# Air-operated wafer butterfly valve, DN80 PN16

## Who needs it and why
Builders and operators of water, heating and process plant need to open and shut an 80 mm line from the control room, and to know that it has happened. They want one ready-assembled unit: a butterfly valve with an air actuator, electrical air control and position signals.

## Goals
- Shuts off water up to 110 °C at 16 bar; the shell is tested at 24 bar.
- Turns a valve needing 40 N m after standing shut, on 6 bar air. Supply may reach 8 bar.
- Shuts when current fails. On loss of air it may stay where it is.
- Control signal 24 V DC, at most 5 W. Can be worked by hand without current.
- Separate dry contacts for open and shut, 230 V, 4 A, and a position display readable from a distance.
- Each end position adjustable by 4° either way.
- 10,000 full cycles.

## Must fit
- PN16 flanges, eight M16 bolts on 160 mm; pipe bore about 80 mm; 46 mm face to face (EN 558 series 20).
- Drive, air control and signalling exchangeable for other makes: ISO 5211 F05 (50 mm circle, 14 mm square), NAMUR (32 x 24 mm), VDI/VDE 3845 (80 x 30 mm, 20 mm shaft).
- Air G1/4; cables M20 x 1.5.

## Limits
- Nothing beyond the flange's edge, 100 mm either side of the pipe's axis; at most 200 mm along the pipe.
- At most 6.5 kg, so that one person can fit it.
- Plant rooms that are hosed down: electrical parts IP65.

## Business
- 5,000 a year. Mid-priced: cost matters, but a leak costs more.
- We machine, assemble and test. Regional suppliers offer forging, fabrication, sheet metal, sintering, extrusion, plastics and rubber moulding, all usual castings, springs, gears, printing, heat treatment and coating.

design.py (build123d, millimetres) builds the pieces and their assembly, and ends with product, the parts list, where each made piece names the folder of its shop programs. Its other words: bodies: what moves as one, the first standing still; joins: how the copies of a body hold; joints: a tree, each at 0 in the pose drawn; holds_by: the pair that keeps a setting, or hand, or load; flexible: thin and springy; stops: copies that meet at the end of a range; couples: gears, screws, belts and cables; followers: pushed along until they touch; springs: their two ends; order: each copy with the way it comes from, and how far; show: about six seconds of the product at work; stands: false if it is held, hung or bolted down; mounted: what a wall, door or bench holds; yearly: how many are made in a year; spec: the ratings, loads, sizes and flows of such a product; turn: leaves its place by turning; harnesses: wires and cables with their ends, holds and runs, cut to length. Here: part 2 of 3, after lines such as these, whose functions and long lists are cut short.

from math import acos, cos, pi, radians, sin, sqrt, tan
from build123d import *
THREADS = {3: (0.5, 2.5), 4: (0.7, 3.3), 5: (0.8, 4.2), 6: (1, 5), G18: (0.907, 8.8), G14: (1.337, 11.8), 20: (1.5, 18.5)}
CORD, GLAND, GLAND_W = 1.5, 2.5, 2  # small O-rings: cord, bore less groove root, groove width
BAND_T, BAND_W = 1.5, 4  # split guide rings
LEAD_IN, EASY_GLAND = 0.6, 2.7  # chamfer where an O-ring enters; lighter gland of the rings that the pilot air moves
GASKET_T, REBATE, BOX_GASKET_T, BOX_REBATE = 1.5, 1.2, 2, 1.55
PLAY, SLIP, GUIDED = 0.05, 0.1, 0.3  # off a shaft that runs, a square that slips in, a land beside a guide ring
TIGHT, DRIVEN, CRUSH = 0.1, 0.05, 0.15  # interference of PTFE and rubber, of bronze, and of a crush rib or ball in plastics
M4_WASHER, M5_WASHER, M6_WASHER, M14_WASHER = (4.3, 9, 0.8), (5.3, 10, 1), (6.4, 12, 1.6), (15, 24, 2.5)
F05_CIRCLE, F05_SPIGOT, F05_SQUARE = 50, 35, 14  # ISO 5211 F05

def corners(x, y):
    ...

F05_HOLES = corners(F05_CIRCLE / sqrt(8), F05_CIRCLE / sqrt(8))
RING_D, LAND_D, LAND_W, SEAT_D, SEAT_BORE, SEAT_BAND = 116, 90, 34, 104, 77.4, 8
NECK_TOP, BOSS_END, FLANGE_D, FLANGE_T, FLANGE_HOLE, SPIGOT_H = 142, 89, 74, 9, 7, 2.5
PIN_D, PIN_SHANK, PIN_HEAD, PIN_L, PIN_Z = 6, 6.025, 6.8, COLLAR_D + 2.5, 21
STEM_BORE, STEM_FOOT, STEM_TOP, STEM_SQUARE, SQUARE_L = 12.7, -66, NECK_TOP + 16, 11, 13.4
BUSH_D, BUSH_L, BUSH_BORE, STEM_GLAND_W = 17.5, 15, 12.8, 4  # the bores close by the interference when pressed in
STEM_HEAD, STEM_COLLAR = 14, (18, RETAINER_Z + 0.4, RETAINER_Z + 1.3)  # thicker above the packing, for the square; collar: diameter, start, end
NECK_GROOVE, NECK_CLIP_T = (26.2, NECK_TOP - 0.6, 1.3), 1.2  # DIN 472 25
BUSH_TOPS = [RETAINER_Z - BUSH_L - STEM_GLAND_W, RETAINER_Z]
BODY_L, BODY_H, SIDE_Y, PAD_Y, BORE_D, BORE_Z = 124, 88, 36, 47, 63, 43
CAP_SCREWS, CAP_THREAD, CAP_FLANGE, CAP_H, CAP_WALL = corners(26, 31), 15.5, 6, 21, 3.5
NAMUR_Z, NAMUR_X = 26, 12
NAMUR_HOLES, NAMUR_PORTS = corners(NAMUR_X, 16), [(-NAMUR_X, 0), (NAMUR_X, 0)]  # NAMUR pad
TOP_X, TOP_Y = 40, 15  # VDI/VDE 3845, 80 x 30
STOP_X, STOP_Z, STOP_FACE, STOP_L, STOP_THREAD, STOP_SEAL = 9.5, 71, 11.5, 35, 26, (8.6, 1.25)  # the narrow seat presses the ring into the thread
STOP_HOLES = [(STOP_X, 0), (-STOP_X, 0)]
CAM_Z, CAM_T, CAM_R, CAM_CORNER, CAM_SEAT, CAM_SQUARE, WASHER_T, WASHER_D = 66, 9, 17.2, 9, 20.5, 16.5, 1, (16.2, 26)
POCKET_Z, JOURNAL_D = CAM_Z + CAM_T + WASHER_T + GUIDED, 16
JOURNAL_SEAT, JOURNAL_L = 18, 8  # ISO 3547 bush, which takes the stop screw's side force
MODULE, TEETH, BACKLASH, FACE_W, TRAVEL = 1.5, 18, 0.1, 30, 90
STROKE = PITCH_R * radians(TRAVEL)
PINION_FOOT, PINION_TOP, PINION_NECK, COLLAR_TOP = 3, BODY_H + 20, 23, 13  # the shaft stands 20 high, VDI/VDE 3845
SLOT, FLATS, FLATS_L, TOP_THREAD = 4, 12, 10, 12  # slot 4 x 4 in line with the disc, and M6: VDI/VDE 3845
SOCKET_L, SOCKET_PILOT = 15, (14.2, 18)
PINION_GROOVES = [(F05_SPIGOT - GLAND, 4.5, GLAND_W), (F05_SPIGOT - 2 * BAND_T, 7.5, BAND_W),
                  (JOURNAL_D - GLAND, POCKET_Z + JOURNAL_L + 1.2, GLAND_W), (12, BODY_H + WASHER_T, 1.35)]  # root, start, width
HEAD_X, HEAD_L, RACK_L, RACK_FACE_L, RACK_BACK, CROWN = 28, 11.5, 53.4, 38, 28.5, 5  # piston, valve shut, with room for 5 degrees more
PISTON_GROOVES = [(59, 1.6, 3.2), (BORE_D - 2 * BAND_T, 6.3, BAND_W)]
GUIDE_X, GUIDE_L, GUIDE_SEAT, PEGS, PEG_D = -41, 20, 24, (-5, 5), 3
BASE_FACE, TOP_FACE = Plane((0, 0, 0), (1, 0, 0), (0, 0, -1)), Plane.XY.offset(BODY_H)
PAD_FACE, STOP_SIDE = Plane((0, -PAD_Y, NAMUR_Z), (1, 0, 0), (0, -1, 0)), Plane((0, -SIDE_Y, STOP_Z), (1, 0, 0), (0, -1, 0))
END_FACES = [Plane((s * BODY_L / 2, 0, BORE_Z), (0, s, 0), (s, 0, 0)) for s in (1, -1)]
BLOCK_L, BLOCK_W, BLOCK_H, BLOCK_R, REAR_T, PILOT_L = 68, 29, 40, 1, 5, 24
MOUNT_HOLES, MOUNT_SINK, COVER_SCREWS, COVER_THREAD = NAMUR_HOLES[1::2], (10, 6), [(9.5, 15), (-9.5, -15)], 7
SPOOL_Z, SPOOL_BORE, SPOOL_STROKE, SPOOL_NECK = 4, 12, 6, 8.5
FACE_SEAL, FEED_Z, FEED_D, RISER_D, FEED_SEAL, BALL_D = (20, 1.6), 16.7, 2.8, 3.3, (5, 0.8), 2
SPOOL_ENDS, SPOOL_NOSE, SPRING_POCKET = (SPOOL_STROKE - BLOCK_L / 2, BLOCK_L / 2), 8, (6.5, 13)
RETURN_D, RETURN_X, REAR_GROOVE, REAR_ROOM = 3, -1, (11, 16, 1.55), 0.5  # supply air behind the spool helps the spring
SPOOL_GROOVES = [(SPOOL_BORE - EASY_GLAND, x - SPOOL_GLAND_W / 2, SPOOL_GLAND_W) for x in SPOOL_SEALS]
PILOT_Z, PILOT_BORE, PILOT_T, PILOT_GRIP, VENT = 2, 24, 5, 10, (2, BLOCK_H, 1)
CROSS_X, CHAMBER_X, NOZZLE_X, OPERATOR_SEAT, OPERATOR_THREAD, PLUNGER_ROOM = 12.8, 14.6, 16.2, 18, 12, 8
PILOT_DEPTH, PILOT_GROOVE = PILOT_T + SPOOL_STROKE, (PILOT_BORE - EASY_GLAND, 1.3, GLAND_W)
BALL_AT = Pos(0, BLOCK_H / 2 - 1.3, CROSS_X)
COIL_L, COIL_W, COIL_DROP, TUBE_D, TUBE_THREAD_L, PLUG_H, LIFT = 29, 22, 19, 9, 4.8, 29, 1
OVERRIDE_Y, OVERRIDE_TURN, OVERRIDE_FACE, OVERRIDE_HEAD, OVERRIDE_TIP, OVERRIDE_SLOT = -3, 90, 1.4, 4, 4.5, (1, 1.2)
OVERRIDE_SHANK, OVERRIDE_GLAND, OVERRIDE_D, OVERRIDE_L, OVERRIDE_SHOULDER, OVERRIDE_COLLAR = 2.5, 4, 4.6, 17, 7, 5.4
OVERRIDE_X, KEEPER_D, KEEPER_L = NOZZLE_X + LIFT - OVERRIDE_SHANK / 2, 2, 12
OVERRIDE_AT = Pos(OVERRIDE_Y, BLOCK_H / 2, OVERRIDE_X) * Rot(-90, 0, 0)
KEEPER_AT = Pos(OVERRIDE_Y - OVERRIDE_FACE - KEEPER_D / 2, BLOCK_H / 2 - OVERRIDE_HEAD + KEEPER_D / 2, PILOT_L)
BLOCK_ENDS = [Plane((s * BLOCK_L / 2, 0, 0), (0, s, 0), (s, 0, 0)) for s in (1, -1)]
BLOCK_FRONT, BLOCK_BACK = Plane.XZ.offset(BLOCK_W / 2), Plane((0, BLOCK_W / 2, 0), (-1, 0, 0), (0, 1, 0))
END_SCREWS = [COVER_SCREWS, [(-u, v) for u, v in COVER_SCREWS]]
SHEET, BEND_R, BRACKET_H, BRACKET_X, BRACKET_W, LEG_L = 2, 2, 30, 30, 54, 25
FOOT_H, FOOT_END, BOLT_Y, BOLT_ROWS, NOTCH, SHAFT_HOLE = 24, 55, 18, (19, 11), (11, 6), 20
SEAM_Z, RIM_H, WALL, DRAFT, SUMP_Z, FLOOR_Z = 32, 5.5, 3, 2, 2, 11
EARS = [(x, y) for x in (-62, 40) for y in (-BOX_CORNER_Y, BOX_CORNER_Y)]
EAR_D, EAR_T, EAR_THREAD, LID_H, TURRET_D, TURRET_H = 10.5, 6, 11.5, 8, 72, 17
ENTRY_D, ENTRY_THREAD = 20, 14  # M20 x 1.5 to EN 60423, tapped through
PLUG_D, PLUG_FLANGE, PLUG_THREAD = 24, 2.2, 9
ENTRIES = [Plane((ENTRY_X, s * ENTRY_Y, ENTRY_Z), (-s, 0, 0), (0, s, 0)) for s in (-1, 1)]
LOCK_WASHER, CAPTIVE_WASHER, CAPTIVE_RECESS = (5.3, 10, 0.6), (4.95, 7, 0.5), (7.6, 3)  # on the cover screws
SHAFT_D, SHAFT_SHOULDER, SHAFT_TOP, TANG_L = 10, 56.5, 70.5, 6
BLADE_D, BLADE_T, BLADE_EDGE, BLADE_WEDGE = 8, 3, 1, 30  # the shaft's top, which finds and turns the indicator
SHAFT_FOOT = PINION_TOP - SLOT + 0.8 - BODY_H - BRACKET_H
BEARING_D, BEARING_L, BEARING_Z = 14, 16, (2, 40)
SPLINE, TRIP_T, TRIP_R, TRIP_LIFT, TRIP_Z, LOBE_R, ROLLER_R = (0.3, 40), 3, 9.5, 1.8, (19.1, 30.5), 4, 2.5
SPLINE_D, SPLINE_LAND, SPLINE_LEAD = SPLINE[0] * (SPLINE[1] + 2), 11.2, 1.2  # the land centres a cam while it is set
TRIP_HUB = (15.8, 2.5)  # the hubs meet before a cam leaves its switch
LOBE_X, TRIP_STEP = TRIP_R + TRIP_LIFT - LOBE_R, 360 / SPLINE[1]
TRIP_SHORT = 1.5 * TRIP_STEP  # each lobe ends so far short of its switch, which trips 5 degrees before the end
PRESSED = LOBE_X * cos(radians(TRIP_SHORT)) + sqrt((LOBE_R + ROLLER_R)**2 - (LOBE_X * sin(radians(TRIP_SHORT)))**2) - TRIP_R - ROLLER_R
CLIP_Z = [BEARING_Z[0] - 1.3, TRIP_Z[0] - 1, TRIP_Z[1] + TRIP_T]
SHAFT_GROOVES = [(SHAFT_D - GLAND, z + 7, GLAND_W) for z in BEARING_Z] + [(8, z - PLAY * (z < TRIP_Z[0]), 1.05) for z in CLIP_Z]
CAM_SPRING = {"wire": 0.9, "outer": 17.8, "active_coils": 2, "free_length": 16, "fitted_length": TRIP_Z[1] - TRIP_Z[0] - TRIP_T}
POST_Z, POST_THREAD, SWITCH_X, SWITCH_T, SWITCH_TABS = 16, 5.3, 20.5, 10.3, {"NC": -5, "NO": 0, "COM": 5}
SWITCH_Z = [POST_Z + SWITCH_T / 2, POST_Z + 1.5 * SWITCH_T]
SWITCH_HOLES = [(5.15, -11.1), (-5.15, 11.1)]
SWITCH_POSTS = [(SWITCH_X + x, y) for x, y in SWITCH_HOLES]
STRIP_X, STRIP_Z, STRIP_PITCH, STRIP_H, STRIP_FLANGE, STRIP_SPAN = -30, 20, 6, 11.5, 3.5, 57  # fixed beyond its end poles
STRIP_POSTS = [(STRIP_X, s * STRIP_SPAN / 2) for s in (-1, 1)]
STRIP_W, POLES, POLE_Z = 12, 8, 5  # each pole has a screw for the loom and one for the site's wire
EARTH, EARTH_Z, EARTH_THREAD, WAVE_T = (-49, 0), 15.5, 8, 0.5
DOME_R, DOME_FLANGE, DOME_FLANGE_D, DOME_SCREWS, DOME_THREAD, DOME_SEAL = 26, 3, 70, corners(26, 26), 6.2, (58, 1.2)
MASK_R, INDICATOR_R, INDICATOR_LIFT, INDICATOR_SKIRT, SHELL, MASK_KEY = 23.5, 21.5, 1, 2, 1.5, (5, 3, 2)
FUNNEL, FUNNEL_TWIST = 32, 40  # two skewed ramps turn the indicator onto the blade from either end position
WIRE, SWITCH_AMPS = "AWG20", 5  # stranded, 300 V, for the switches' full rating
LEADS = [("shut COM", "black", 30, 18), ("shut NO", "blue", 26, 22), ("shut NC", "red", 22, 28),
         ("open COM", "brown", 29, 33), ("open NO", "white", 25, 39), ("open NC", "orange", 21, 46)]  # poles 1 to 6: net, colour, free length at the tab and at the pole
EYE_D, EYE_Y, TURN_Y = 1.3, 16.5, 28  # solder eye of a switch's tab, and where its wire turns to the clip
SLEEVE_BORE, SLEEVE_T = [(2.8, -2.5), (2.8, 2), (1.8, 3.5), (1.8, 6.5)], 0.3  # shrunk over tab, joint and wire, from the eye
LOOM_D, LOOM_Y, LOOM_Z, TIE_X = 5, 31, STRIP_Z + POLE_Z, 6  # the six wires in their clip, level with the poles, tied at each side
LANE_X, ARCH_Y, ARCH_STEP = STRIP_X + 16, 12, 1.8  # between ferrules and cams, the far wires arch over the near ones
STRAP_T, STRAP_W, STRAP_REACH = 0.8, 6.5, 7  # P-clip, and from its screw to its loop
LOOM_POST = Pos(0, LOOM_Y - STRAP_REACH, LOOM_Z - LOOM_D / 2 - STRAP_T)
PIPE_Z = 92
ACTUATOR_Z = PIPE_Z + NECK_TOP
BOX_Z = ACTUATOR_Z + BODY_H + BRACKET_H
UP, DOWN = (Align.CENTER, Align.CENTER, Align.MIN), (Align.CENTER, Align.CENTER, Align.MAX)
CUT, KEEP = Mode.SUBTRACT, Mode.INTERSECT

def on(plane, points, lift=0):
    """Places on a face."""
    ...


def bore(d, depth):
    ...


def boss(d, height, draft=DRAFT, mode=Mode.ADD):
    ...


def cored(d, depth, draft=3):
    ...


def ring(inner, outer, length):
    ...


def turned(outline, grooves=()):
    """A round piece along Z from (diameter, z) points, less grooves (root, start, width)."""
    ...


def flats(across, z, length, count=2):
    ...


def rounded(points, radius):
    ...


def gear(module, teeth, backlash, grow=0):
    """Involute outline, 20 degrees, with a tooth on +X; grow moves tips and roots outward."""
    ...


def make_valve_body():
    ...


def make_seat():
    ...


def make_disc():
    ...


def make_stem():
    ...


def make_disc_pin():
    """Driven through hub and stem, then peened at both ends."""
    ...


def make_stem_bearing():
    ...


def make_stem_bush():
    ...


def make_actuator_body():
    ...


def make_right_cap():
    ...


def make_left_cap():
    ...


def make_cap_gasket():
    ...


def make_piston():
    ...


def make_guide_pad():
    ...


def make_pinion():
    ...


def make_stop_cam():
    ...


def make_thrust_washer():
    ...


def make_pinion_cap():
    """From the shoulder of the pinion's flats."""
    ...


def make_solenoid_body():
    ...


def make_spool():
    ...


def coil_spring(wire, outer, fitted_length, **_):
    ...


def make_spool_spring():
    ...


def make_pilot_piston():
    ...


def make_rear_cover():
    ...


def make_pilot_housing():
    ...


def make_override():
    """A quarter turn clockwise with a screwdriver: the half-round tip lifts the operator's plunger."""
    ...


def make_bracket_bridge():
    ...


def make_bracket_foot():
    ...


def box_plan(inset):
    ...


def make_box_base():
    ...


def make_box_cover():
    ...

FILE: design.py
def make_box_gasket():
    with BuildPart() as p:
        extrude(box_plan(1.7), BOX_GASKET_T)
        extrude(box_plan(2 + WALL), BOX_GASKET_T, mode=CUT)
    return p.part


SHAFT_WAIST = [(2 * SPLINE_D - SPLINE_LAND, TRIP_Z[0] + TRIP_T - 2 * SPLINE_LEAD), (SPLINE_LAND, TRIP_Z[0] + TRIP_T),
               (SPLINE_LAND, TRIP_Z[1]), (2 * SPLINE_D - SPLINE_LAND, TRIP_Z[1] + 2 * SPLINE_LEAD)]
SHAFT_HEAD = [(SHAFT_D - PLAY, SHAFT_SHOULDER - 0.5), (SHAFT_D - 0.6, SHAFT_SHOULDER), (BLADE_D, SHAFT_SHOULDER), (BLADE_D, SHAFT_TOP - 0.8), (BLADE_D - 1.6, SHAFT_TOP)]


def make_box_shaft():
    d, (low, high) = SHAFT_D - PLAY, TRIP_Z
    with BuildPart() as p:
        with BuildSketch(Plane.XY.offset(low)):
            add(gear(*SPLINE, SLIP))
        extrude(amount=high + TRIP_T - low)
        with BuildSketch(Plane.XZ):  # land, with a lead-in to each spline
            Polygon(*[(size / 2, z) for size, z in SHAFT_WAIST], align=None)
        revolve(axis=Axis.Z, mode=CUT)
        add(turned([(d - 1, SHAFT_FOOT), (d, SHAFT_FOOT + 0.5), *SHAFT_HEAD], SHAFT_GROOVES))
        flats(SLOT - SLIP - PLAY, SHAFT_FOOT, TANG_L)
        flats(BLADE_T, SHAFT_SHOULDER, SHAFT_TOP - SHAFT_SHOULDER)
        with Locations((0, 0, SHAFT_TOP)), PolarLocations(BLADE_EDGE / 2, 2):
            Box(BLADE_T, SHAFT_D, SHAFT_D, (0, -BLADE_WEDGE, 0), (Align.MIN, Align.CENTER, Align.CENTER), CUT)
    return p.part


def make_switch_cam():
    """Set by pushing it off its spline, against the spring, and turning it."""
    with BuildPart() as p:
        with BuildSketch():
            Circle(TRIP_R)
            with Locations((LOBE_X, 0)):
                Circle(LOBE_R)
        extrude(amount=TRIP_T)
        extrude(Rot(0, 0, TRIP_STEP / 2) * gear(*SPLINE, -SLIP, SLIP), TRIP_T, dir=(0, 0, 1), mode=CUT)
        with Locations((0, 0, TRIP_T)):
            boss(*TRIP_HUB, 3)
            boss(SPLINE_D + 0.9, TRIP_HUB[1], -3, CUT)
    return p.part


def make_cam_spring():
    return coil_spring(**CAM_SPRING)


def half_ball(r, wall, skirt, windows=None):
    """A hollow half ball on a short skirt; windows: the bearing of two opposite quarter openings."""
    with BuildPart() as p:
        with BuildSketch(Plane.XZ):
            with BuildLine():
                for size in (r, r - wall):
                    CenterArc((0, skirt), size, 0, 90)
                Polyline((r, skirt), (r, 0), (r - wall, 0), (r - wall, skirt))
                Line((0, skirt + r), (0, skirt + r - wall))
            make_face()
        revolve(axis=Axis.Z)
        if windows is not None:
            with BuildSketch(BASE_FACE.offset(-skirt - r)), PolarLocations(2, 2, windows):
                add(rounded([(0, 0), (2 * r, -2 * r), (2 * r, 2 * r)], 3))
            extrude(amount=r - 1, taper=1, mode=CUT)
    return p.part


def make_indicator():
    """Its quarters are printed OPEN and CLOSED in turn. It slips on the shaft's blade, and stays under the dome when the cover is lifted."""
    hub, socket = SHAFT_SHOULDER - SEAM_Z - TURRET_H - INDICATOR_LIFT, BLADE_D + 2 * GUIDED
    with BuildPart() as ramp:
        Cylinder(socket / 2 + 0.5, INDICATOR_R, align=UP)
        for place, slope in ((Pos(BLADE_T / 2 + 0.15, 0), 0.5), (Rot(0, 0, FUNNEL_TWIST) * Pos(socket / 2 + 0.3, 0), FUNNEL)):
            split(bisect_by=Plane(place * Rot(0, 90 - slope, 0)))
    with BuildPart() as p:
        with Locations((0, 0, hub)):
            boss(BLADE_D + 3, INDICATOR_R, -1)
            boss(socket, INDICATOR_R, 0.5, CUT)
            with PolarLocations(0, 2):
                add(ramp.part)
        with Locations((0, 0, INDICATOR_SKIRT)):
            Sphere(INDICATOR_R - SHELL / 2, mode=KEEP)
        add(half_ball(INDICATOR_R, SHELL, INDICATOR_SKIRT))
    return p.part


def make_dome_mask():
    """Its windows show two opposite quarters of the indicator."""
    with BuildPart() as p:
        add(half_ball(MASK_R, SHELL, DOME_FLANGE, 0))
        add(ring(2 * MASK_R - 1, 2 * (DOME_R - 2) - 0.4, DOME_FLANGE - 0.5))
        with Locations((DOME_R - 1, 0)):  # keys it to the dome
            Box(*MASK_KEY, align=UP)
    return p.part


def make_dome():
    with BuildPart() as p:
        with BuildSketch():
            Circle(DOME_FLANGE_D / 2)
            with Locations(DOME_SCREWS):
                Circle(4.7)
                Circle(2.25, mode=CUT)
            Circle(DOME_R - 1, mode=CUT)
        extrude(amount=DOME_FLANGE)
        add(half_ball(DOME_R, 2, DOME_FLANGE))
        with Locations((DOME_R - 1, 0)):
            Box(*[size + 2 * SLIP for size in MASK_KEY], align=UP, mode=CUT)
    return p.part


def make_entry_plug():
    with BuildPart() as p:
        Cylinder(PLUG_D / 2, PLUG_FLANGE, align=UP)
        Cylinder(ENTRY_D / 2, PLUG_THREAD, align=DOWN)
        with Locations((0, 0, PLUG_FLANGE)):
            cored(15.5, PLUG_THREAD + PLUG_FLANGE - 2.8, 1)
        with Locations((0, 0, 1.3 - PLUG_THREAD)):  # screwdriver slot
            Box(10, 1.6, 2, align=UP, mode=CUT)
        fillet(p.edges().group_by(Axis.Z)[-1], 1)
    return p.part


# Bought parts
def socket_screw(d, length):
    head, key = {3: (5.5, 2.5), 5: (8.5, 4), 6: (10, 5)}[d]
    with BuildPart() as p:
        add(turned([(0.8 * d, -length), (d, 0.1 * d - length), (d, 0), (head, 0), (head, 0.9 * d), (0.9 * head, d)]))
        with BuildSketch(Plane.XY.offset(d)):
            RegularPolygon(key / 2, 6, major_radius=False)
        extrude(amount=-0.55 * d, mode=CUT)
    return p.part


def pan_screw(d, length):
    head, height = {3: (5.6, 2.4), 4: (8, 3.1), 5: (9.5, 3.7)}[d]
    with BuildPart() as p:
        Cylinder(head / 2, height, align=UP)
        fillet(p.edges().sort_by(Axis.Z)[-1], 0.55 * height)
        Cylinder(d / 2, length, align=DOWN)
        with Locations((0, 0, height)), PolarLocations(0, 2, angular_range=180):
            Box(d, d / 5, height / 2, align=DOWN, mode=CUT)
    return p.part


def hexagon(d, height):
    across = {5: 8, 6: 10}[d]
    with BuildPart() as p:
        with BuildSketch():
            RegularPolygon(across / 2, 6, major_radius=False)
        extrude(amount=height)
        add(turned([(0.98 * across, 0), (1.2 * across, 0.7), (1.2 * across, height - 0.7), (0.98 * across, height)]), mode=KEEP)
    return p.part


def hex_bolt(d, length):
    return hexagon(d, {5: 3.5, 6: 4}[d]) + turned([(0.8 * d, -length), (d, 0.1 * d - length), (d, 0)])


def nut(d):
    return hexagon(d, {5: 4.7, 6: 5.2}[d]) - Cylinder(d / 2, 3 * d)


def o_ring(inner, cord=CORD):
    return Torus((inner + cord) / 2, cord / 2)


def e_clip(groove, outer, thickness):
    return ring(groove, outer, thickness) - Pos(outer / 2, 0) * Box(outer, 0.85 * groove, outer)


def split_ring(inner, outer, width, gap=1):
    return ring(inner, outer, width) - Pos(0, outer / 2) * Box(gap, outer, outer)


def square_sleeve():
    with BuildPart() as p:
        with BuildSketch():
            Rectangle(F05_SQUARE - SLIP, F05_SQUARE - SLIP)
            Circle(9, mode=KEEP)  # ISO 5211 square of 14
            Rectangle(STEM_SQUARE, STEM_SQUARE, mode=CUT)
        extrude(amount=SOCKET_L)
    return p.part


def guide_ring(outer):
    return split_ring(outer - 2 * BAND_T, outer - PLAY, BAND_W)


def wrapped_bush():
    with BuildPart() as p:
        add(ring(JOURNAL_D, JOURNAL_SEAT + DRIVEN, JOURNAL_L))
        chamfer(p.edges().filter_by(GeomType.CIRCLE), LEAD_IN / 2)
    return p.part


def operator_tube():
    """From the pilot housing's end; the fixed core has the pilot's vent."""
    with BuildPart() as p:
        add(turned([(OPERATOR_THREAD, -TUBE_THREAD_L), (OPERATOR_THREAD, 0), (15, 0), (15, 2.5), (TUBE_D, 2.5), (TUBE_D, COIL_L), (8, COIL_L), (8, COIL_L + 7)]))
        flats(13, 0, 2.5)
        Hole(0.75)
        with Locations((0, 0, 14 + LIFT)):
            bore(7.5, COIL_L)
    return p.part


def operator_plunger():
    return turned([(7.3, NOZZLE_X - PILOT_L), (7.3, 14)])


def coil_blades():
    with Locations((-5.5, -COIL_DROP, 20), (5.5, -COIL_DROP, 20)):
        Box(0.8, 16, 6.3)
    with Locations((0, -COIL_DROP, 7)):
        Box(6.3, 16, 0.8)


def coil():
    with BuildPart() as p:
        with Locations((0, (COIL_W / 2 - COIL_DROP) / 2)):
            Box(COIL_W, COIL_W / 2 + COIL_DROP, COIL_L, align=UP)
        fillet(p.edges(), 2)
        coil_blades()
        Hole((TUBE_D + SLIP) / 2)
        Cylinder(7.8, 2.7, align=UP, mode=CUT)
        with Locations(on(Plane.XZ, [(0, COIL_L / 2)], COIL_DROP)):
            bore(3, 7)
    return p.part


def coil_nut():
    with BuildPart() as p:
        add(turned([(17, 0), (17, 6), (14, 8)]))
        Hole(4)
        with PolarLocations(9, 12):
            Hole(1.2)
    return p.part


def coil_plug():
    with BuildPart() as p:
        with Locations((0, -COIL_DROP - PLUG_H / 2, 1)):
            Box(COIL_W - 1, PLUG_H, COIL_L - 2, align=UP)
        fillet(p.edges(), 1.5)
        with Locations((0, 8 - COIL_DROP - PLUG_H)):  # cable gland
            add(turned([(14, -17), (17, -15.5), (17, -6), (14, -6), (14, 3)]))
            Cylinder(4, 17, align=DOWN, mode=CUT)
        add(coil(), mode=CUT)
        with Locations(on(Plane.XZ, [(0, COIL_L / 2)], COIL_DROP + PLUG_H)):
            bore(3.4, PLUG_H)
            bore(6.5, 4)
    return p.part


def microswitch():
    with BuildPart() as p:
        with BuildSketch():
            RectangleRounded(16, 28, 2.5)
            with Locations(SWITCH_HOLES):
                Circle(1.55, mode=CUT)
        extrude(amount=SWITCH_T / 2, both=True)
        with Locations((-8, 0)):
            Box(14, 5.2, 4.2, mode=CUT)
        with Locations([(x, 15.5) for x in SWITCH_TABS.values()]):
            Box(0.5, 5, 2.8)
        with Locations(on(Plane.YZ, [(EYE_Y, 0)])):
            Hole(EYE_D / 2)
    return p.part


def switch_plunger():
    with BuildPart() as p:
        with BuildSketch():
            SlotOverall(8, 2 * ROLLER_R, align=(Align.MIN, Align.CENTER))
        extrude(amount=2, both=True)
    return p.part


def terminal_strip():
    with BuildPart() as p:
        Box(STRIP_W, POLES * STRIP_PITCH, STRIP_H, align=UP)
        Box(8, STRIP_SPAN + 7, STRIP_FLANGE, align=UP)
        with GridLocations(0, STRIP_SPAN, 1, 2):
            Hole(1.6)
        with Locations((0, 0, STRIP_H)), GridLocations(STRIP_W / 2, STRIP_PITCH, 2, POLES):
            bore(3, 3)
        with GridLocations(0, STRIP_PITCH, 1, POLES), Locations(on(Plane.YZ, [(0, POLE_Z)])):
            Hole(1.5)
    return p.part


def tab_sleeve():
    with BuildPart() as p:
        add(turned([(d + 2 * SLEEVE_T, z) for d, z in SLEEVE_BORE]))
        add(turned(SLEEVE_BORE), mode=CUT)
    return p.part


def loom_clip():
    """Screwed shut; from under its screw."""
    with BuildPart() as p:
        with BuildSketch(Plane.YZ):
            with Locations((-STRAP_W / 2, 0)):
                Rectangle(STRAP_REACH + STRAP_W / 2, 2 * STRAP_T, align=Align.MIN)
            with Locations((STRAP_REACH, LOOM_D / 2 + STRAP_T)):
                Circle(LOOM_D / 2 + STRAP_T)
                Circle(LOOM_D / 2, mode=CUT)
        extrude(amount=STRAP_W / 2, both=True)
        Hole(1.6)
    return p.part


if __name__ == "__main__":
    valve, actuator, box = Pos(0, 0, PIPE_Z), Pos(0, 0, ACTUATOR_Z), Pos(0, 0, BOX_Z)
    bracket, dome = actuator * TOP_FACE.location, box * Pos(0, 0, SEAM_Z + TURRET_H)
    block = actuator * Pos(0, -PAD_Y - BLOCK_W / 2, NAMUR_Z)
    along_x, both_ways = Plane.YZ.location, [Rot(0, 0, 0), Rot(0, 0, 180)]
    pistons = [actuator * turn * Pos(HEAD_X, 0, BORE_Z) for turn in both_ways]
    spool, pilot = block * Pos(0, 0, SPOOL_Z) * along_x, block * BLOCK_ENDS[0].location
    operator = pilot * Pos(0, SPOOL_Z, PILOT_L)
    side_bolts = [bracket * turn * at for turn in both_ways for at in on(Plane.YZ, [(y, BOLT_ROWS[0]) for y in (-BOLT_Y, BOLT_Y)], BRACKET_X)]
    seated = lambda groove: Pos(0, 0, groove[1] + groove[2] / 2)
    piston, foot, switch_cam, gasket, washer = make_piston(), make_bracket_foot(), make_switch_cam(), make_cap_gasket(), ring(*M6_WASHER)
    assembly = Compound(children=[
        valve * make_valve_body(),  # Valve body-1
        valve * make_seat(),  # Seat-1
        valve * make_disc(),  # Disc-1
        valve * make_stem(),  # Stem-1
        valve * Pos(0, 0, PIN_Z) * along_x * make_disc_pin(),  # Disc pin-1
        *[valve * Rot(angle, 0, 0) * Pos(0, 0, LAND_D / 2) * make_stem_bearing() for angle in (180, 0)],  # Stem bearing
        *[valve * Pos(0, 0, z) * Rot(180, 0, 0) * make_stem_bush() for z in BUSH_TOPS],  # Stem bush
        valve * Pos(0, 0, BUSH_TOPS[0] + STEM_GLAND_W / 2) * o_ring(12.5, 3),  # Stem seal-1
        valve * Pos(0, 0, STEM_COLLAR[2]) * ring(*M14_WASHER),  # Stem washer-1
        valve * Pos(0, 0, NECK_GROOVE[1]) * split_ring(20.8, NECK_GROOVE[0], NECK_CLIP_T, 6),  # Neck circlip-1
        valve * Pos(0, 0, STEM_TOP - SQUARE_L) * square_sleeve(),  # Square sleeve-1
        *[actuator * at * washer for at in on(BASE_FACE, F05_HOLES, FLANGE_T)],  # Flange washer
        *[actuator * at * socket_screw(6, 20) for at in on(BASE_FACE, F05_HOLES, FLANGE_T + M6_WASHER[2])],  # Flange screw
        actuator * make_actuator_body(),  # Actuator body-1
        actuator * make_pinion(),  # Pinion-1
        actuator * seated(PINION_GROOVES[0]) * o_ring(F05_SPIGOT - GLAND),  # Lower pinion seal-1
        actuator * Pos(0, 0, PINION_GROOVES[1][1]) * guide_ring(F05_SPIGOT),  # Lower guide ring-1
        actuator * Pos(0, 0, POCKET_Z) * wrapped_bush(),  # Upper guide ring-1
        actuator * seated(PINION_GROOVES[2]) * o_ring(JOURNAL_D - GLAND),  # Upper pinion seal-1
        actuator * Pos(0, 0, CAM_Z) * make_stop_cam(),  # Stop cam-1
        *[actuator * Pos(0, 0, z) * make_thrust_washer() for z in (CAM_Z + CAM_T, BODY_H)],  # Thrust washer
        actuator * Pos(0, 0, BODY_H + WASHER_T) * e_clip(12, 23, 1.3),  # Pinion clip-1
        actuator * Pos(0, 0, PINION_TOP - FLATS_L) * Rot(0, 0, 90) * make_pinion_cap(),  # Pinion cap-1
        *[at * piston for at in pistons],  # Piston
        *[at * along_x * seated(PISTON_GROOVES[0]) * o_ring(58.5, 2.5) for at in pistons],  # Piston seal
        *[at * along_x * Pos(0, 0, PISTON_GROOVES[1][1]) * guide_ring(BORE_D) for at in pistons],  # Wear ring
        *[at * Pos(GUIDE_X, -RACK_BACK) * Rot(90, 0, 0) * make_guide_pad() for at in pistons],  # Guide pad
        *[actuator * Pos(x, 0, BORE_Z) * along_x * gasket for x in (BODY_L / 2 + REBATE - GASKET_T, -BODY_L / 2 - REBATE)],  # Cap gasket
        actuator * END_FACES[0].location * make_right_cap(),  # Right cap-1
        actuator * END_FACES[1].location * make_left_cap(),  # Left cap-1
        *[actuator * at * socket_screw(6, 20) for end in END_FACES for at in on(end, CAP_SCREWS, CAP_FLANGE)],  # Cap screw
        *[actuator * at * hex_bolt(6, STOP_L) for at in on(STOP_SIDE, STOP_HOLES, STOP_FACE + STOP_L - SIDE_Y)],  # Stop screw
        *[actuator * at * o_ring(6) for at in on(STOP_SIDE, STOP_HOLES, -STOP_SEAL[1] / 2)],  # Stop seal
        *[actuator * at * washer for at in on(STOP_SIDE, STOP_HOLES)],  # Stop washer
        *[actuator * at * nut(6) for at in on(STOP_SIDE, STOP_HOLES, M6_WASHER[2])],  # Stop nut
        block * make_solenoid_body(),  # Solenoid body-1
        *[block * at * o_ring(16, 2) for at in on(BLOCK_BACK, NAMUR_PORTS, -FACE_SEAL[1] / 2)],  # Port seal
        *[block * at * socket_screw(5, 30) for at in on(BLOCK_FRONT, MOUNT_HOLES, -MOUNT_SINK[1])],  # Solenoid screw
        spool * make_spool(),  # Spool-1
        *[spool * seated(groove) * o_ring(9) for groove in SPOOL_GROOVES],  # Spool seal
        spool * Pos(0, 0, -BLOCK_L / 2 - REAR_ROOM) * make_spool_spring(),  # Spool spring-1
        spool * Pos(0, 0, -(BLOCK_L + REAR_GROOVE[2]) / 2) * o_ring(12, 2),  # Rear seal-1
        block * BLOCK_ENDS[1].location * make_rear_cover(),  # Rear cover-1
        *[block * at * pan_screw(3, 8) for at in on(BLOCK_ENDS[1], END_SCREWS[1], REAR_T - 2)],  # Rear screw
        pilot * make_pilot_housing(),  # Pilot housing-1
        pilot * Pos(0, PILOT_Z, SPOOL_STROKE) * make_pilot_piston(),  # Pilot piston-1
        pilot * Pos(0, PILOT_Z, SPOOL_STROKE) * seated(PILOT_GROOVE) * o_ring(21),  # Pilot seal-1
        pilot * Pos(0, FEED_Z, -FEED_SEAL[1] / 2) * o_ring(3, 1),  # Feed seal-1
        pilot * BALL_AT * Sphere(BALL_D / 2),  # Sealing ball-1
        pilot * OVERRIDE_AT * make_override(),  # Override-1
        pilot * OVERRIDE_AT * Pos(0, 0, -OVERRIDE_SHOULDER - 0.55) * o_ring(2.5, 1),  # Override seal-1
        pilot * KEEPER_AT * Pos(0, 0, -KEEPER_L) * ring(0.65 * KEEPER_D, KEEPER_D, KEEPER_L),  # Override pin-1
        *[pilot * at * pan_screw(3, 16) for at in on(Plane.XY, COVER_SCREWS, PILOT_GRIP)],  # Pilot screw
        operator * Pos(0, 0, (OPERATOR_SEAT - PILOT_L - TUBE_THREAD_L) / 2) * o_ring(8),  # Operator seal-1
        operator * operator_tube(),  # Operator tube-1
        operator * operator_plunger(),  # Operator plunger-1
        operator * coil(),  # Coil-1
        operator * Pos(0, 0, COIL_L) * coil_nut(),  # Coil nut-1
        operator * coil_plug(),  # Coil plug-1
        operator * Pos(0, 4 - COIL_DROP - PLUG_H, COIL_L / 2) * Rot(90, 0, 0) * pan_screw(3, 30),  # Plug screw-1
        bracket * make_bracket_bridge(),  # Bracket bridge-1
        *[bracket * turn * foot for turn in both_ways],  # Bracket foot
        *[bracket * at * ring(*M5_WASHER) for at in on(Plane.XY, corners(TOP_X, TOP_Y), SHEET)],  # Foot washer
        *[bracket * at * hex_bolt(5, 10) for at in on(Plane.XY, corners(TOP_X, TOP_Y), SHEET + M5_WASHER[2])],  # Foot bolt
        *[at * hex_bolt(5, 10) for at in side_bolts],  # Bracket bolt
        *[at * Pos(0, 0, -2 * SHEET) * Rot(180, 0, 0) * nut(5) for at in side_bolts],  # Bracket nut
        *[box * at * hex_bolt(6, 10) for at in on(BASE_FACE, F05_HOLES, SHEET)],  # Box bolt
        box * make_box_base(),  # Box base-1
        box * Pos(0, 0, SEAM_Z - BOX_REBATE) * make_box_gasket(),  # Box gasket-1
        box * Pos(0, 0, SEAM_Z) * make_box_cover(),  # Box cover-1
        *[box * at * ring(*LOCK_WASHER) for at in on(Plane.XY, EARS, SEAM_Z + EAR_T)],  # Cover washer
        *[box * at * pan_screw(5, 16) for at in on(Plane.XY, EARS, SEAM_Z + EAR_T + LOCK_WASHER[2])],  # Cover screw
        *[box * at * ring(*CAPTIVE_WASHER) for at in on(Plane.XY, EARS, SEAM_Z)],  # Captive washer
        *[box * entry.offset(REBATE).location * make_entry_plug() for entry in ENTRIES],  # Entry plug
        *[box * entry.location * ring(ENTRY_D, PLUG_D, GASKET_T) for entry in ENTRIES],  # Entry seal
        *[box * Pos(0, 0, z) * ring(SHAFT_D, BEARING_D + 0.04, BEARING_L) for z in BEARING_Z],  # Shaft bush
        box * make_box_shaft(),  # Box shaft-1
        *[box * seated(groove) * o_ring(SHAFT_D - GLAND) for groove in SHAFT_GROOVES[:2]],  # Shaft seal
        *[box * Pos(0, 0, z) * e_clip(8, 16, 1) for z in CLIP_Z],  # Shaft clip
        box * Pos(0, 0, TRIP_Z[0]) * Rot(0, 0, -TRAVEL - TRIP_SHORT) * switch_cam,  # Switch cam-1
        box * Pos(0, 0, TRIP_Z[1] + TRIP_T) * Rot(0, 0, TRIP_SHORT) * Rot(180, 0, 0) * switch_cam,  # Switch cam-2
        box * Pos(0, 0, TRIP_Z[0] + TRIP_T) * make_cam_spring(),  # Cam spring-1
        *[box * Pos(SWITCH_X, 0, z) * microswitch() for z in SWITCH_Z],  # Microswitch
        *[box * Pos(TRIP_R + lift, 0, z) * switch_plunger() for z, lift in zip(SWITCH_Z, (0, PRESSED))],  # Switch plunger
        *[box * Pos(SWITCH_X + x, EYE_Y, z) * Rot(-90, 0, 0) * tab_sleeve() for z in SWITCH_Z for x in SWITCH_TABS.values()],  # Tab sleeve
        *[box * at * pan_screw(3, 25) for at in on(Plane.XY, SWITCH_POSTS, POST_Z + 2 * SWITCH_T)],  # Switch screw
        box * Pos(STRIP_X, 0, STRIP_Z) * terminal_strip(),  # Terminal strip-1
        *[box * at * pan_screw(3, 8) for at in on(Plane.XY, STRIP_POSTS, STRIP_Z + STRIP_FLANGE)],  # Strip screw
        box * LOOM_POST * loom_clip(),  # Loom clip-1
        box * LOOM_POST * Pos(0, 0, 2 * STRAP_T) * pan_screw(3, 6),  # Clip screw-1
        box * Pos(*EARTH, EARTH_Z) * ring(*M4_WASHER),  # Earth washer-1
        box * Pos(*EARTH, EARTH_Z + M4_WASHER[2]) * ring(*M4_WASHER[:2], WAVE_T),  # Earth spring washer-1

        box * Pos(*EARTH, EARTH_Z + M4_WASHER[2] + WAVE_T) * pan_screw(4, 8),  # Earth screw-1
        dome * Pos(0, 0, INDICATOR_LIFT) * make_indicator(),  # Indicator-1
        dome * make_dome_mask(),  # Dome mask-1
        dome * make_dome(),  # Dome-1
        dome * Pos(0, 0, -DOME_SEAL[1] / 2) * o_ring(DOME_SEAL[0]),  # Dome seal-1
        *[dome * at * pan_screw(4, 8) for at in on(Plane.XY, DOME_SCREWS, DOME_FLANGE)],  # Dome screw
    ])

MADE = {
    "Valve body": ("stainless steel 316", "stainless steel"), "Disc": ("stainless steel 316", "stainless steel"),
    "Stem bearing": ("bronze CuAl10", "bronze"), "Disc pin": ("stainless steel 316", "stainless steel"),
    "Stem": ("stainless steel 420", "stainless steel"),
    "Seat": ("rubber EPDM", "black rubber"), "Stem bush": ("PTFE", "white plastic"),
    "Actuator body": ("aluminium 6063-T6", "#e4e4e6 anodised"),
    "Right cap": ("aluminium A380", "#e2401c paint"), "Left cap": ("aluminium A380", "#e2401c paint"), "Cap gasket": ("rubber NBR", "black rubber"),
    "Piston": ("aluminium A380", "aluminium"), "Guide pad": ("acetal (POM)", "white plastic"), "Pinion": ("alloy steel 42CrMo4", "nickel"),
    "Stop cam": ("sintered steel", "blackened steel"), "Thrust washer": ("acetal (POM)", "white plastic"), "Pinion cap": ("ABS", "black plastic"),
    "Solenoid body": ("aluminium 6061-T6", "#17171c anodised"), "Spool": ("aluminium 6061-T6", "aluminium"),
    "Spool spring": ("stainless steel 304", "stainless steel"), "Rear cover": ("PA6-GF30", "black plastic"),
    "Pilot housing": ("PA6-GF30", "#26262e plastic"), "Pilot piston": ("acetal (POM)", "white plastic"),
    "Bracket bridge": ("steel DC01", "black paint"), "Bracket foot": ("steel DC01", "black paint"),
    "Box base": ("aluminium A380", "black paint"), "Box cover": ("aluminium A380", "black paint"), "Box gasket": ("rubber NBR", "black rubber"),
    "Box shaft": ("stainless steel 303", "stainless steel"), "Switch cam": ("PC", "red plastic"), "Cam spring": ("stainless steel 304", "stainless steel"),
    "Indicator": ("ABS", "#e6d84a plastic"), "Dome mask": ("ABS", "black plastic"), "Dome": ("PC", "clear"), "Entry plug": ("PA6", "#d0303a plastic"),
    "Override": ("brass C360", "brass"),
}
STANDARD = {  # flange, cap and bracket screws go in with threadlocker
    "Flange washer": "ISO7089 M6", "Flange screw": "ISO4762 M6x20", "Cap screw": "ISO4762 M6x20",
    "Stop washer": "ISO7089 M6", "Stop nut": "ISO4032 M6", "Pinion clip": "DIN6799 12",
    "Solenoid screw": "ISO4762 M5x30", "Rear screw": "ISO7045 M3x8", "Pilot screw": "ISO7045 M3x16", "Plug screw": "ISO7045 M3x30",
    "Sealing ball": "BALL 2", "Foot bolt": "ISO4017 M5x10", "Bracket bolt": "ISO4017 M5x10", "Bracket nut": "ISO4032 M5", "Box bolt": "ISO4017 M6x10",
    "Cover screw": "ISO7045 M5x16", "Shaft clip": "DIN6799 8", "Switch screw": "ISO7045 M3x25", "Strip screw": "ISO7045 M3x8",
    "Earth washer": "ISO7089 M4", "Earth spring washer": "DIN137 M4", "Earth screw": "ISO7045 M4x8", "Dome screw": "ISO7045 M4x8",
    "Stem washer": "small washer ISO 7092 M14", "Foot washer": "ISO7089 M5", "Clip screw": "ISO7045 M3x6",
}
O_RINGS = {
    "Stem seal": "12.5x3", "Lower pinion seal": "32.5x1.5", "Upper pinion seal": "13.5x1.5", "Piston seal": "58.5x2.5", "Stop seal": "6x1.5", "Port seal": "16x2",
    "Spool seal": "9x1.5", "Pilot seal": "21x1.5", "Feed seal": "3x1", "Rear seal": "12x2", "Operator seal": "8x1.5", "Shaft seal": "7.5x1.5", "Dome seal": "58x1.5",
    "Override seal": "2.5x1",
}
X, Y, Z = Vector(1, 0, 0), Vector(0, 1, 0), Vector(0, 0, 1)
BLOCK_AT = Vector(0, -PAD_Y - BLOCK_W / 2, ACTUATOR_Z + NAMUR_Z)
SPOOL_AT, BORE_AT, INLET = BLOCK_AT + Z * SPOOL_Z, Z * (ACTUATOR_Z + BORE_Z), BLOCK_AT - Z * (BLOCK_H / 2 - 2)
PISTON_SET = ("Piston", "Piston seal", "Wear ring", "Guide pad")
OPERATOR, SWITCH = "3/2 solenoid operator, 9 mm tube with sprung plunger", "changeover microswitch V3 with roller plunger and solder tabs, 250 V 5 A"


def copies(name, last, first=1):
    return [f"{name}-{k}" for k in range(first, last + 1)]


def put(names, *moves):
    """A step of assembly; the moves lead from the piece's place outward."""
    return {"put": [names] if isinstance(names, str) else names, "path": list(moves)}


def group(name, steps, *moves, **more):
    return [{"group": name, "steps": [{"put": [steps[0]]}, *steps[1:]]}, put("@" + name, *moves) | more]


def thread(male, d, pitch, start, end):
    return {"male": male, "d": d, "pitch": pitch, "from": start, "to": end}


def slide(name, at, axis, low, high, **more):
    return {"name": name, "type": "slide", "on": "frame", "moves": name, "at": at, "axis": axis, "range": [low, high], **more}


def switch_loom():
    """Soldered to the switches and tied on the bench; in the box it is screwed to the strip, dressed clear of the cams and clipped."""
    at = lambda x, y, z=LOOM_Z: Vector(x, y, BOX_Z + z)
    holds = {"fork": {"at": at(TIE_X, LOOM_Y), "along": -X}, "fan": {"at": at(-TIE_X, LOOM_Y), "along": -X},
             "clip": {"by": "Loom clip-1", "at": at(0, LOOM_Y), "along": -X, "after": "Clip screw-1"}}
    ends, runs, wires = {}, [{"via": ["fork", TIE_X, "clip", TIE_X, "fan"], "dressed": True}], []
    for k, (net, colour, to_fork, to_pole) in enumerate(LEADS):
        signal, contact = net.split()
        level, pole = ("open", "shut").index(signal), f"pole {k + 1}"
        x, y, z = SWITCH_X + SWITCH_TABS[contact], ((POLES - 1) / 2 - k) * STRIP_PITCH, SWITCH_Z[level]
        ends[net] = {"on": f"Microswitch-{level + 1}", "by": "solder", "at": at(x, EYE_Y, z), "out": Y}
        ends[pole] = {"on": "Terminal strip-1", "by": "ferrule", "at": at(STRIP_X + STRIP_W / 2, y), "out": X, "after": "Strip screw-1"}
        arch = [at(LANE_X, ARCH_Y, LOOM_Z + (k - 2) * ARCH_STEP)] if signal == "open" else []
        runs += [{"via": [net, to_fork, at(x, TURN_Y, z), "fork"], "dressed": True},
                 {"via": ["fan", to_pole, *arch, at(LANE_X, y), pole], "dressed": True}]
        wires.append([net, f"{net}.1", f"{pole}.1", f"{WIRE} {colour}", SWITCH_AMPS])
    return {"name": "Switch loom", "after": "Microswitch-2", "ends": ends, "holds": holds, "runs": runs, "wires": wires}


PLANNED = {
    "Actuator body": {"threads": [thread(False, 6, 1, [x, STOP_SEAL[1] - SIDE_Y, STOP_Z], [x, -CAM_R, STOP_Z]) for x, _ in STOP_HOLES]},
    "Pilot housing": {"threads": [thread(False, OPERATOR_THREAD, 1, [0, SPOOL_Z, PILOT_L], [0, SPOOL_Z, OPERATOR_SEAT])], "set": True},
    "Entry plug": {"threads": [thread(True, ENTRY_D, THREADS[ENTRY_D][0], [0, 0, 0], [0, 0, -PLUG_THREAD])]},
    "Disc pin": {"set": True},
}
product = {
    "name": "Pneumatic wafer butterfly valve DN80 PN16",
    "yearly": 5000,
    "pieces": {
        **{name: {"folder": name.lower().replace(" ", "_"), "material": material, "finish": finish, **PLANNED.get(name, {})}
           for name, (material, finish) in MADE.items()},
        **{name: {"bought": size, "material": "stainless steel 304", "finish": "stainless steel"} for name, size in STANDARD.items()},
        **{name: {"bought": f"ORING {size}", "material": "rubber EPDM" if name == "Stem seal" else "rubber NBR"} for name, size in O_RINGS.items()},
        **{name: {"bought": f"split guide ring {d} x {BAND_W} x {BAND_T}", "material": "acetal (POM)", "finish": "white plastic", "flexible": True}
           for name, d in (("Wear ring", BORE_D), ("Lower guide ring", F05_SPIGOT))},
        "Upper guide ring": {"bought": "wrapped plain bush ISO 3547 16 x 18 x 8, PTFE-lined", "material": "steel DC01", "finish": "zinc steel"},
        "Neck circlip": {"bought": "internal circlip DIN 472 25 x 1.2", "material": "stainless spring steel 301", "finish": "stainless steel", "flexible": True},
        "Square sleeve": {"bought": "square reducing sleeve 14 to 11 mm, 15 long", "material": "sintered steel", "finish": "blackened steel"},
        "Cover washer": {"bought": "serrated lock washer DIN 6798 A 5.3", "material": "stainless steel 304", "finish": "stainless steel"},  # bites through the paint and earths the cover
        "Override pin": {"bought": "coiled spring pin ISO 8750 2 x 12", "material": "stainless spring steel 301", "finish": "stainless steel"},
        "Captive washer": {"bought": "retaining washer for an M5 screw", "material": "PA6", "finish": "white plastic"},
        "Entry seal": {"bought": "flat sealing washer 20 x 24 x 1.5", "material": "rubber NBR", "finish": "black rubber"},
        "Stop screw": {"bought": "hexagon bolt M6 x 35 A4-80, threaded to the head", "material": "stainless steel 316", "finish": "stainless steel",
                       "threads": [thread(True, 6, 1, Z * 0, Z * -STOP_L)]},
        "Shaft bush": {"bought": "plain bush ISO 2795 10 x 14 x 16", "material": "sintered bronze", "finish": "bronze"},
        "Operator tube": {"bought": OPERATOR, "finish": "stainless steel", "grams": 12,
                          "threads": [thread(True, OPERATOR_THREAD, 1, Z * 0, Z * -TUBE_THREAD_L), thread(True, 8, 0.75, Z * COIL_L, Z * (COIL_L + 7))]},
        "Operator plunger": {"bought": OPERATOR, "finish": "stainless steel", "grams": 6},
        "Coil": {"bought": "solenoid coil 22 mm, 24 V DC 3 W", "finish": "black plastic", "grams": 55,
                 "threads": [thread(False, 3, 0.5, [0, -COIL_DROP, COIL_L / 2], [0, 7 - COIL_DROP, COIL_L / 2])]},
        "Coil nut": {"bought": "knurled coil nut M8x0.75", "finish": "black plastic", "grams": 3, "threads": [thread(False, 8, 0.75, Z * 0, Z * 8)]},
        "Coil plug": {"bought": "valve connector, industrial form B (11 mm), with gasket and cable gland", "finish": "clear", "grams": 18},
        "Microswitch": {"bought": SWITCH, "finish": "black plastic", "grams": 7},
        "Switch plunger": {"bought": SWITCH, "finish": "white plastic", "grams": 0.3},
        "Terminal strip": {"bought": "terminal strip, 8 poles, pitch 6, two screws a pole, to 1.5 mm2, 250 V 10 A, with end flanges", "finish": "white plastic", "grams": 20},
        "Tab sleeve": {"bought": "heat-shrink sleeve 3.2 / 1.6 x 9, polyolefin", "material": "LDPE", "finish": "black plastic", "flexible": True},
        "Loom clip": {"bought": "nylon P-clip for a bundle of 5 mm, M3 hole", "material": "PA6", "finish": "white plastic", "flexible": True},
    },
    "bodies": {
        "frame": ["Valve body-1"],
        "shaft": ["Pinion-1", "Lower pinion seal-1", "Upper pinion seal-1", "Lower guide ring-1", "Stop cam-1", "Pinion clip-1",
                  "Pinion cap-1", "Square sleeve-1", "Stem-1", "Disc pin-1", "Disc-1", "Box shaft-1", "Cam spring-1", "Indicator-1",
                  *copies("Shaft seal", 2), *copies("Shaft clip", 3), *copies("Switch cam", 2)],
        **{f"piston {k}": [f"{name}-{k}" for name in PISTON_SET] for k in (1, 2)},
        "spool": ["Spool-1", *copies("Spool seal", 6)],
        "pilot": ["Pilot piston-1", "Pilot seal-1"],
        "plunger": ["Operator plunger-1"],
        "override": ["Override-1"],
        "open signal": ["Switch plunger-1"],
        "shut signal": ["Switch plunger-2"],
    },
    "joins": [
        *[[bush, "Valve body-1", "press"] for bush in copies("Stem bearing", 2) + copies("Stem bush", 2)],
        ["Seat-1", "Valve body-1", "press"],  # folded in over the land, and clamped by the pipe flanges
        ["Disc pin-1", "Disc-1", "stake"], ["Pilot housing-1", "Sealing ball-1", "stake"],  # both are pressed in first
        ["Disc pin-1", "Stem-1", "press"], ["Pinion cap-1", "Pinion-1", "press"], ["Shaft bush-1", "Box base-1", "press"], ["Shaft bush-2", "Box cover-1", "press"],
        ["Upper guide ring-1", "Actuator body-1", "press"], ["Override pin-1", "Pilot housing-1", "press"],
        *[[f"Captive washer-{k}", f"Cover screw-{k}", "press"] for k in range(1, 5)],
        *[[f"Tab sleeve-{k + 1}", f"Microswitch-{k // 3 + 1}", "press"] for k in range(6)],  # shrunk on by heat
    ],
    "joints": [
        {"name": "turn", "type": "hinge", "on": "frame", "moves": "shaft", "at": BORE_AT, "axis": Z, "range": [0, TRAVEL]},
        slide("piston 1", BORE_AT + X * HEAD_X, X, 0, STROKE),
        slide("piston 2", BORE_AT - X * HEAD_X, -X, 0, STROKE),
        slide("spool", SPOOL_AT, -X, 0, SPOOL_STROKE),
        slide("pilot", BLOCK_AT + (BLOCK_L / 2 + SPOOL_STROKE, 0, PILOT_Z), -X, 0, SPOOL_STROKE, holds_by="load"),
        slide("plunger", SPOOL_AT + X * (BLOCK_L / 2 + PILOT_L), X, 0, LIFT),
        {"name": "override", "type": "hinge", "on": "frame", "moves": "override", "at": BLOCK_AT + (BLOCK_L / 2 + OVERRIDE_X, OVERRIDE_Y, BLOCK_H / 2),
         "axis": -Z, "range": [0, OVERRIDE_TURN], "holds_by": ["Override seal-1", "Override-1"]},
        slide("open signal", [TRIP_R, 0, BOX_Z + SWITCH_Z[0]], X, 0, TRIP_LIFT),
        slide("shut signal", [TRIP_R, 0, BOX_Z + SWITCH_Z[1]], X, -PRESSED, TRIP_LIFT - PRESSED),
    ],
    "stops": [  # each stop screw sets its end by 5 degrees either way, locked by its nut; they stand as set
        {"joint": "turn", "at": 0, "between": ["Stop cam-1", "Stop screw-1"]},
        {"joint": "turn", "at": TRAVEL, "between": ["Stop cam-1", "Stop screw-2"]},
        {"joint": "pilot", "at": 0, "between": ["Pilot piston-1", "Pilot housing-1"]},
        {"joint": "pilot", "at": SPOOL_STROKE, "between": ["Pilot piston-1", "Solenoid body-1"]},
        *[{"joint": "override", "at": at, "between": ["Override-1", "Override pin-1"]} for at in (0, OVERRIDE_TURN)],
    ],
    "couples": [{"follows": f"piston {k}", "drive": "turn", "ratio": STROKE / TRAVEL, "between": [f"Piston-{k}", "Pinion-1"]} for k in (1, 2)],
    "followers": [
        {"joint": "spool", "between": ["Spool-1", "Pilot piston-1"], "toward": -1},
        {"joint": "plunger", "between": ["Operator plunger-1", "Override-1"], "toward": -1},  # or the coil lifts it
        {"joint": "open signal", "between": ["Switch plunger-1", "Switch cam-1"], "toward": -1},
        {"joint": "shut signal", "between": ["Switch plunger-2", "Switch cam-2"], "toward": -1},
    ],
    "springs": [{"copy": "Spool spring-1", "from": ["frame", SPOOL_AT - X * (BLOCK_L / 2 + REAR_ROOM)], "to": ["spool", SPOOL_AT + X * (SPOOL_ENDS[0] + SPRING_POCKET[1])]}],
    "harnesses": [switch_loom()],  # on site the fitter wires the strip's outer side, the earth screw and the coil's plug, for which poles 7 and 8 are free
    "order": [
        {"put": ["Valve body-1"]},
        put("Stem bearing-1", Z * 30, X * 50), put("Stem bearing-2", Z * -30, X * 50),
        put("Stem bush-1", Z * 50), put("Stem seal-1", Z * 40), put("Stem bush-2", Z * 30),
        put("Seat-1", X * -60), put("Disc-1", X * -60), put("Stem-1", Z * 220), put("Disc pin-1", X * -50),
        *[put(name, Z * 30) for name in ("Stem washer-1", "Neck circlip-1", "Square sleeve-1")],
        *group("actuator", [
            "Actuator body-1", put("Upper guide ring-1", Z * -100),
            *[step for k, way in ((1, X), (2, -X)) for step in group(f"piston {k}", [
                f"Piston-{k}", put(f"Piston seal-{k}", way * 40), put(f"Wear ring-{k}", way * 40), put(f"Guide pad-{k}", way.cross(Z) * 15)], way * 100)],
            # Both racks stand clear while the pinion goes in; turning it then draws them home together
            *group("pinion", ["Pinion-1", put("Lower guide ring-1", Z * -20), put("Lower pinion seal-1", Z * -20),
                              *[put(name, Z * 50) for name in ("Stop cam-1", "Thrust washer-1", "Upper pinion seal-1")]], Z * -120,
                   aside={f"{name}-{k}": way * 40 for k, way in ((1, X), (2, -X)) for name in PISTON_SET}),
            put("Thrust washer-2", Z * 30), put("Pinion clip-1", X * -30, Z * 30), put("Pinion cap-1", Z * 30),
            put("Cap gasket-1", X * 20), put("Right cap-1", X * 30), put(copies("Cap screw", 4), X * 40),
            put("Cap gasket-2", X * -20), put("Left cap-1", X * -30), put(copies("Cap screw", 8, 5), X * -40),
            *[step for k in (1, 2) for step in group(f"stop {k}", [
                f"Stop screw-{k}", *[put(f"Stop {name}-{k}", Y * 40) for name in ("nut", "washer", "seal")]], Y * -40)],
        ], Z * 40),
        *[put(copies(name, k + 1, k), Z * -24, way * 60) for name in ("Flange washer", "Flange screw") for k, way in ((1, -Y), (3, Y))],
        put(copies("Port seal", 2), Y * -20),
        *group("solenoid valve", [
            "Solenoid body-1",
            *group("spool", ["Spool-1", *[put(seal, X * 80) for seal in copies("Spool seal", 6)]], X * 80),
            put("Spool spring-1", X * -30), *group("rear", ["Rear cover-1", put("Rear seal-1", X * 10)], X * -20),
            put(copies("Rear screw", 2), X * -20), put("Feed seal-1", X * 20),
            *group("pilot", ["Pilot housing-1", put("Sealing ball-1", Z * 10),
                             *group("override", ["Override-1", put("Override seal-1", Z * -15)], Z * 25), put("Override pin-1", X * 20),
                             *group("pilot piston", ["Pilot piston-1", put("Pilot seal-1", X * 15)], X * -25)], X * 30),
            put(copies("Pilot screw", 2), X * 40), put("Operator seal-1", X * 20),
            put(["Operator tube-1", "Operator plunger-1"], X * 20), put("Coil-1", X * 50), put("Coil nut-1", X * 20),
            put("Coil plug-1", Z * -20), put("Plug screw-1", Z * -40),
        ], Y * -30),
        put(copies("Solenoid screw", 2), Y * -45),
        *group("switch box", [
            "Box base-1", put("Shaft bush-1", Z * 40),
            *group("cam shaft", ["Box shaft-1", put("Cam spring-1", Z * 60), put("Switch cam-1", Z * -50), put("Switch cam-2", Z * 50),
                                 put(copies("Shaft clip", 3, 2), X * -25), put("Shaft seal-1", Z * -40), put("Shaft seal-2", Z * 40)], Z * 60),
            put("Shaft clip-1", X * -9.5, Z * -25),
            {"group": "switches", "steps": [{"put": ["Microswitch-1", "Switch plunger-1"]}, put(["Microswitch-2", "Switch plunger-2"], Z * 20),
                                            put(copies("Tab sleeve", 6), Y * 10)]},
            put("@switches", X * 3, Z * 60), put(copies("Switch screw", 2), Z * 60),
            put("Terminal strip-1", Z * 60), put(copies("Strip screw", 2), Z * 60), put("Loom clip-1", Z * 60), put("Clip screw-1", Z * 60),
            *[put(f"Earth {name}-1", Z * 60) for name in ("washer", "spring washer", "screw")],
            *[put(f"Entry {name}-{k}", way * 20) for k, way in ((1, -Y), (2, Y)) for name in ("seal", "plug")], put("Box gasket-1", Z * 50),
            *group("cover", ["Box cover-1", put("Shaft bush-2", Z * 25), put(copies("Cover washer", 4), Z * 30), put(copies("Cover screw", 4), Z * 30),
                             put(copies("Captive washer", 4), Z * -20)], Z * 50),
            put("Indicator-1", Z * 30), put("Dome seal-1", Z * 35), put("Dome mask-1", Z * 35), put("Dome-1", Z * 35), put(copies("Dome screw", 4), Z * 20),
            put("Bracket bridge-1", Z * -25), put(copies("Box bolt", 4), Z * -40), put(copies("Bracket foot", 2), Z * -30),
            put(copies("Bracket bolt", 2), X * 20), put(copies("Bracket bolt", 4, 3), X * -20),
            put(copies("Bracket nut", 2), X * -8, Z * -30), put(copies("Bracket nut", 4, 3), X * 8, Z * -30),
        ], Z * 40),
        *[put([f"Foot {name}-{k}" for k in pair], Z * 12, way * 40) for name in ("washer", "bolt") for pair, way in (((1, 4), X), ((2, 3), -X))],
    ],
    "show": [
        {"move": {"override": OVERRIDE_TURN, "pilot": SPOOL_STROKE}, "seconds": 0.5}, {"move": {"turn": TRAVEL}, "seconds": 2.2},
        {"move": {"override": 0, "pilot": 0}, "seconds": 1}, {"move": {"turn": 0}, "seconds": 2.2},
    ],
    "stands": False,
    "mounted": ["Valve body-1"],
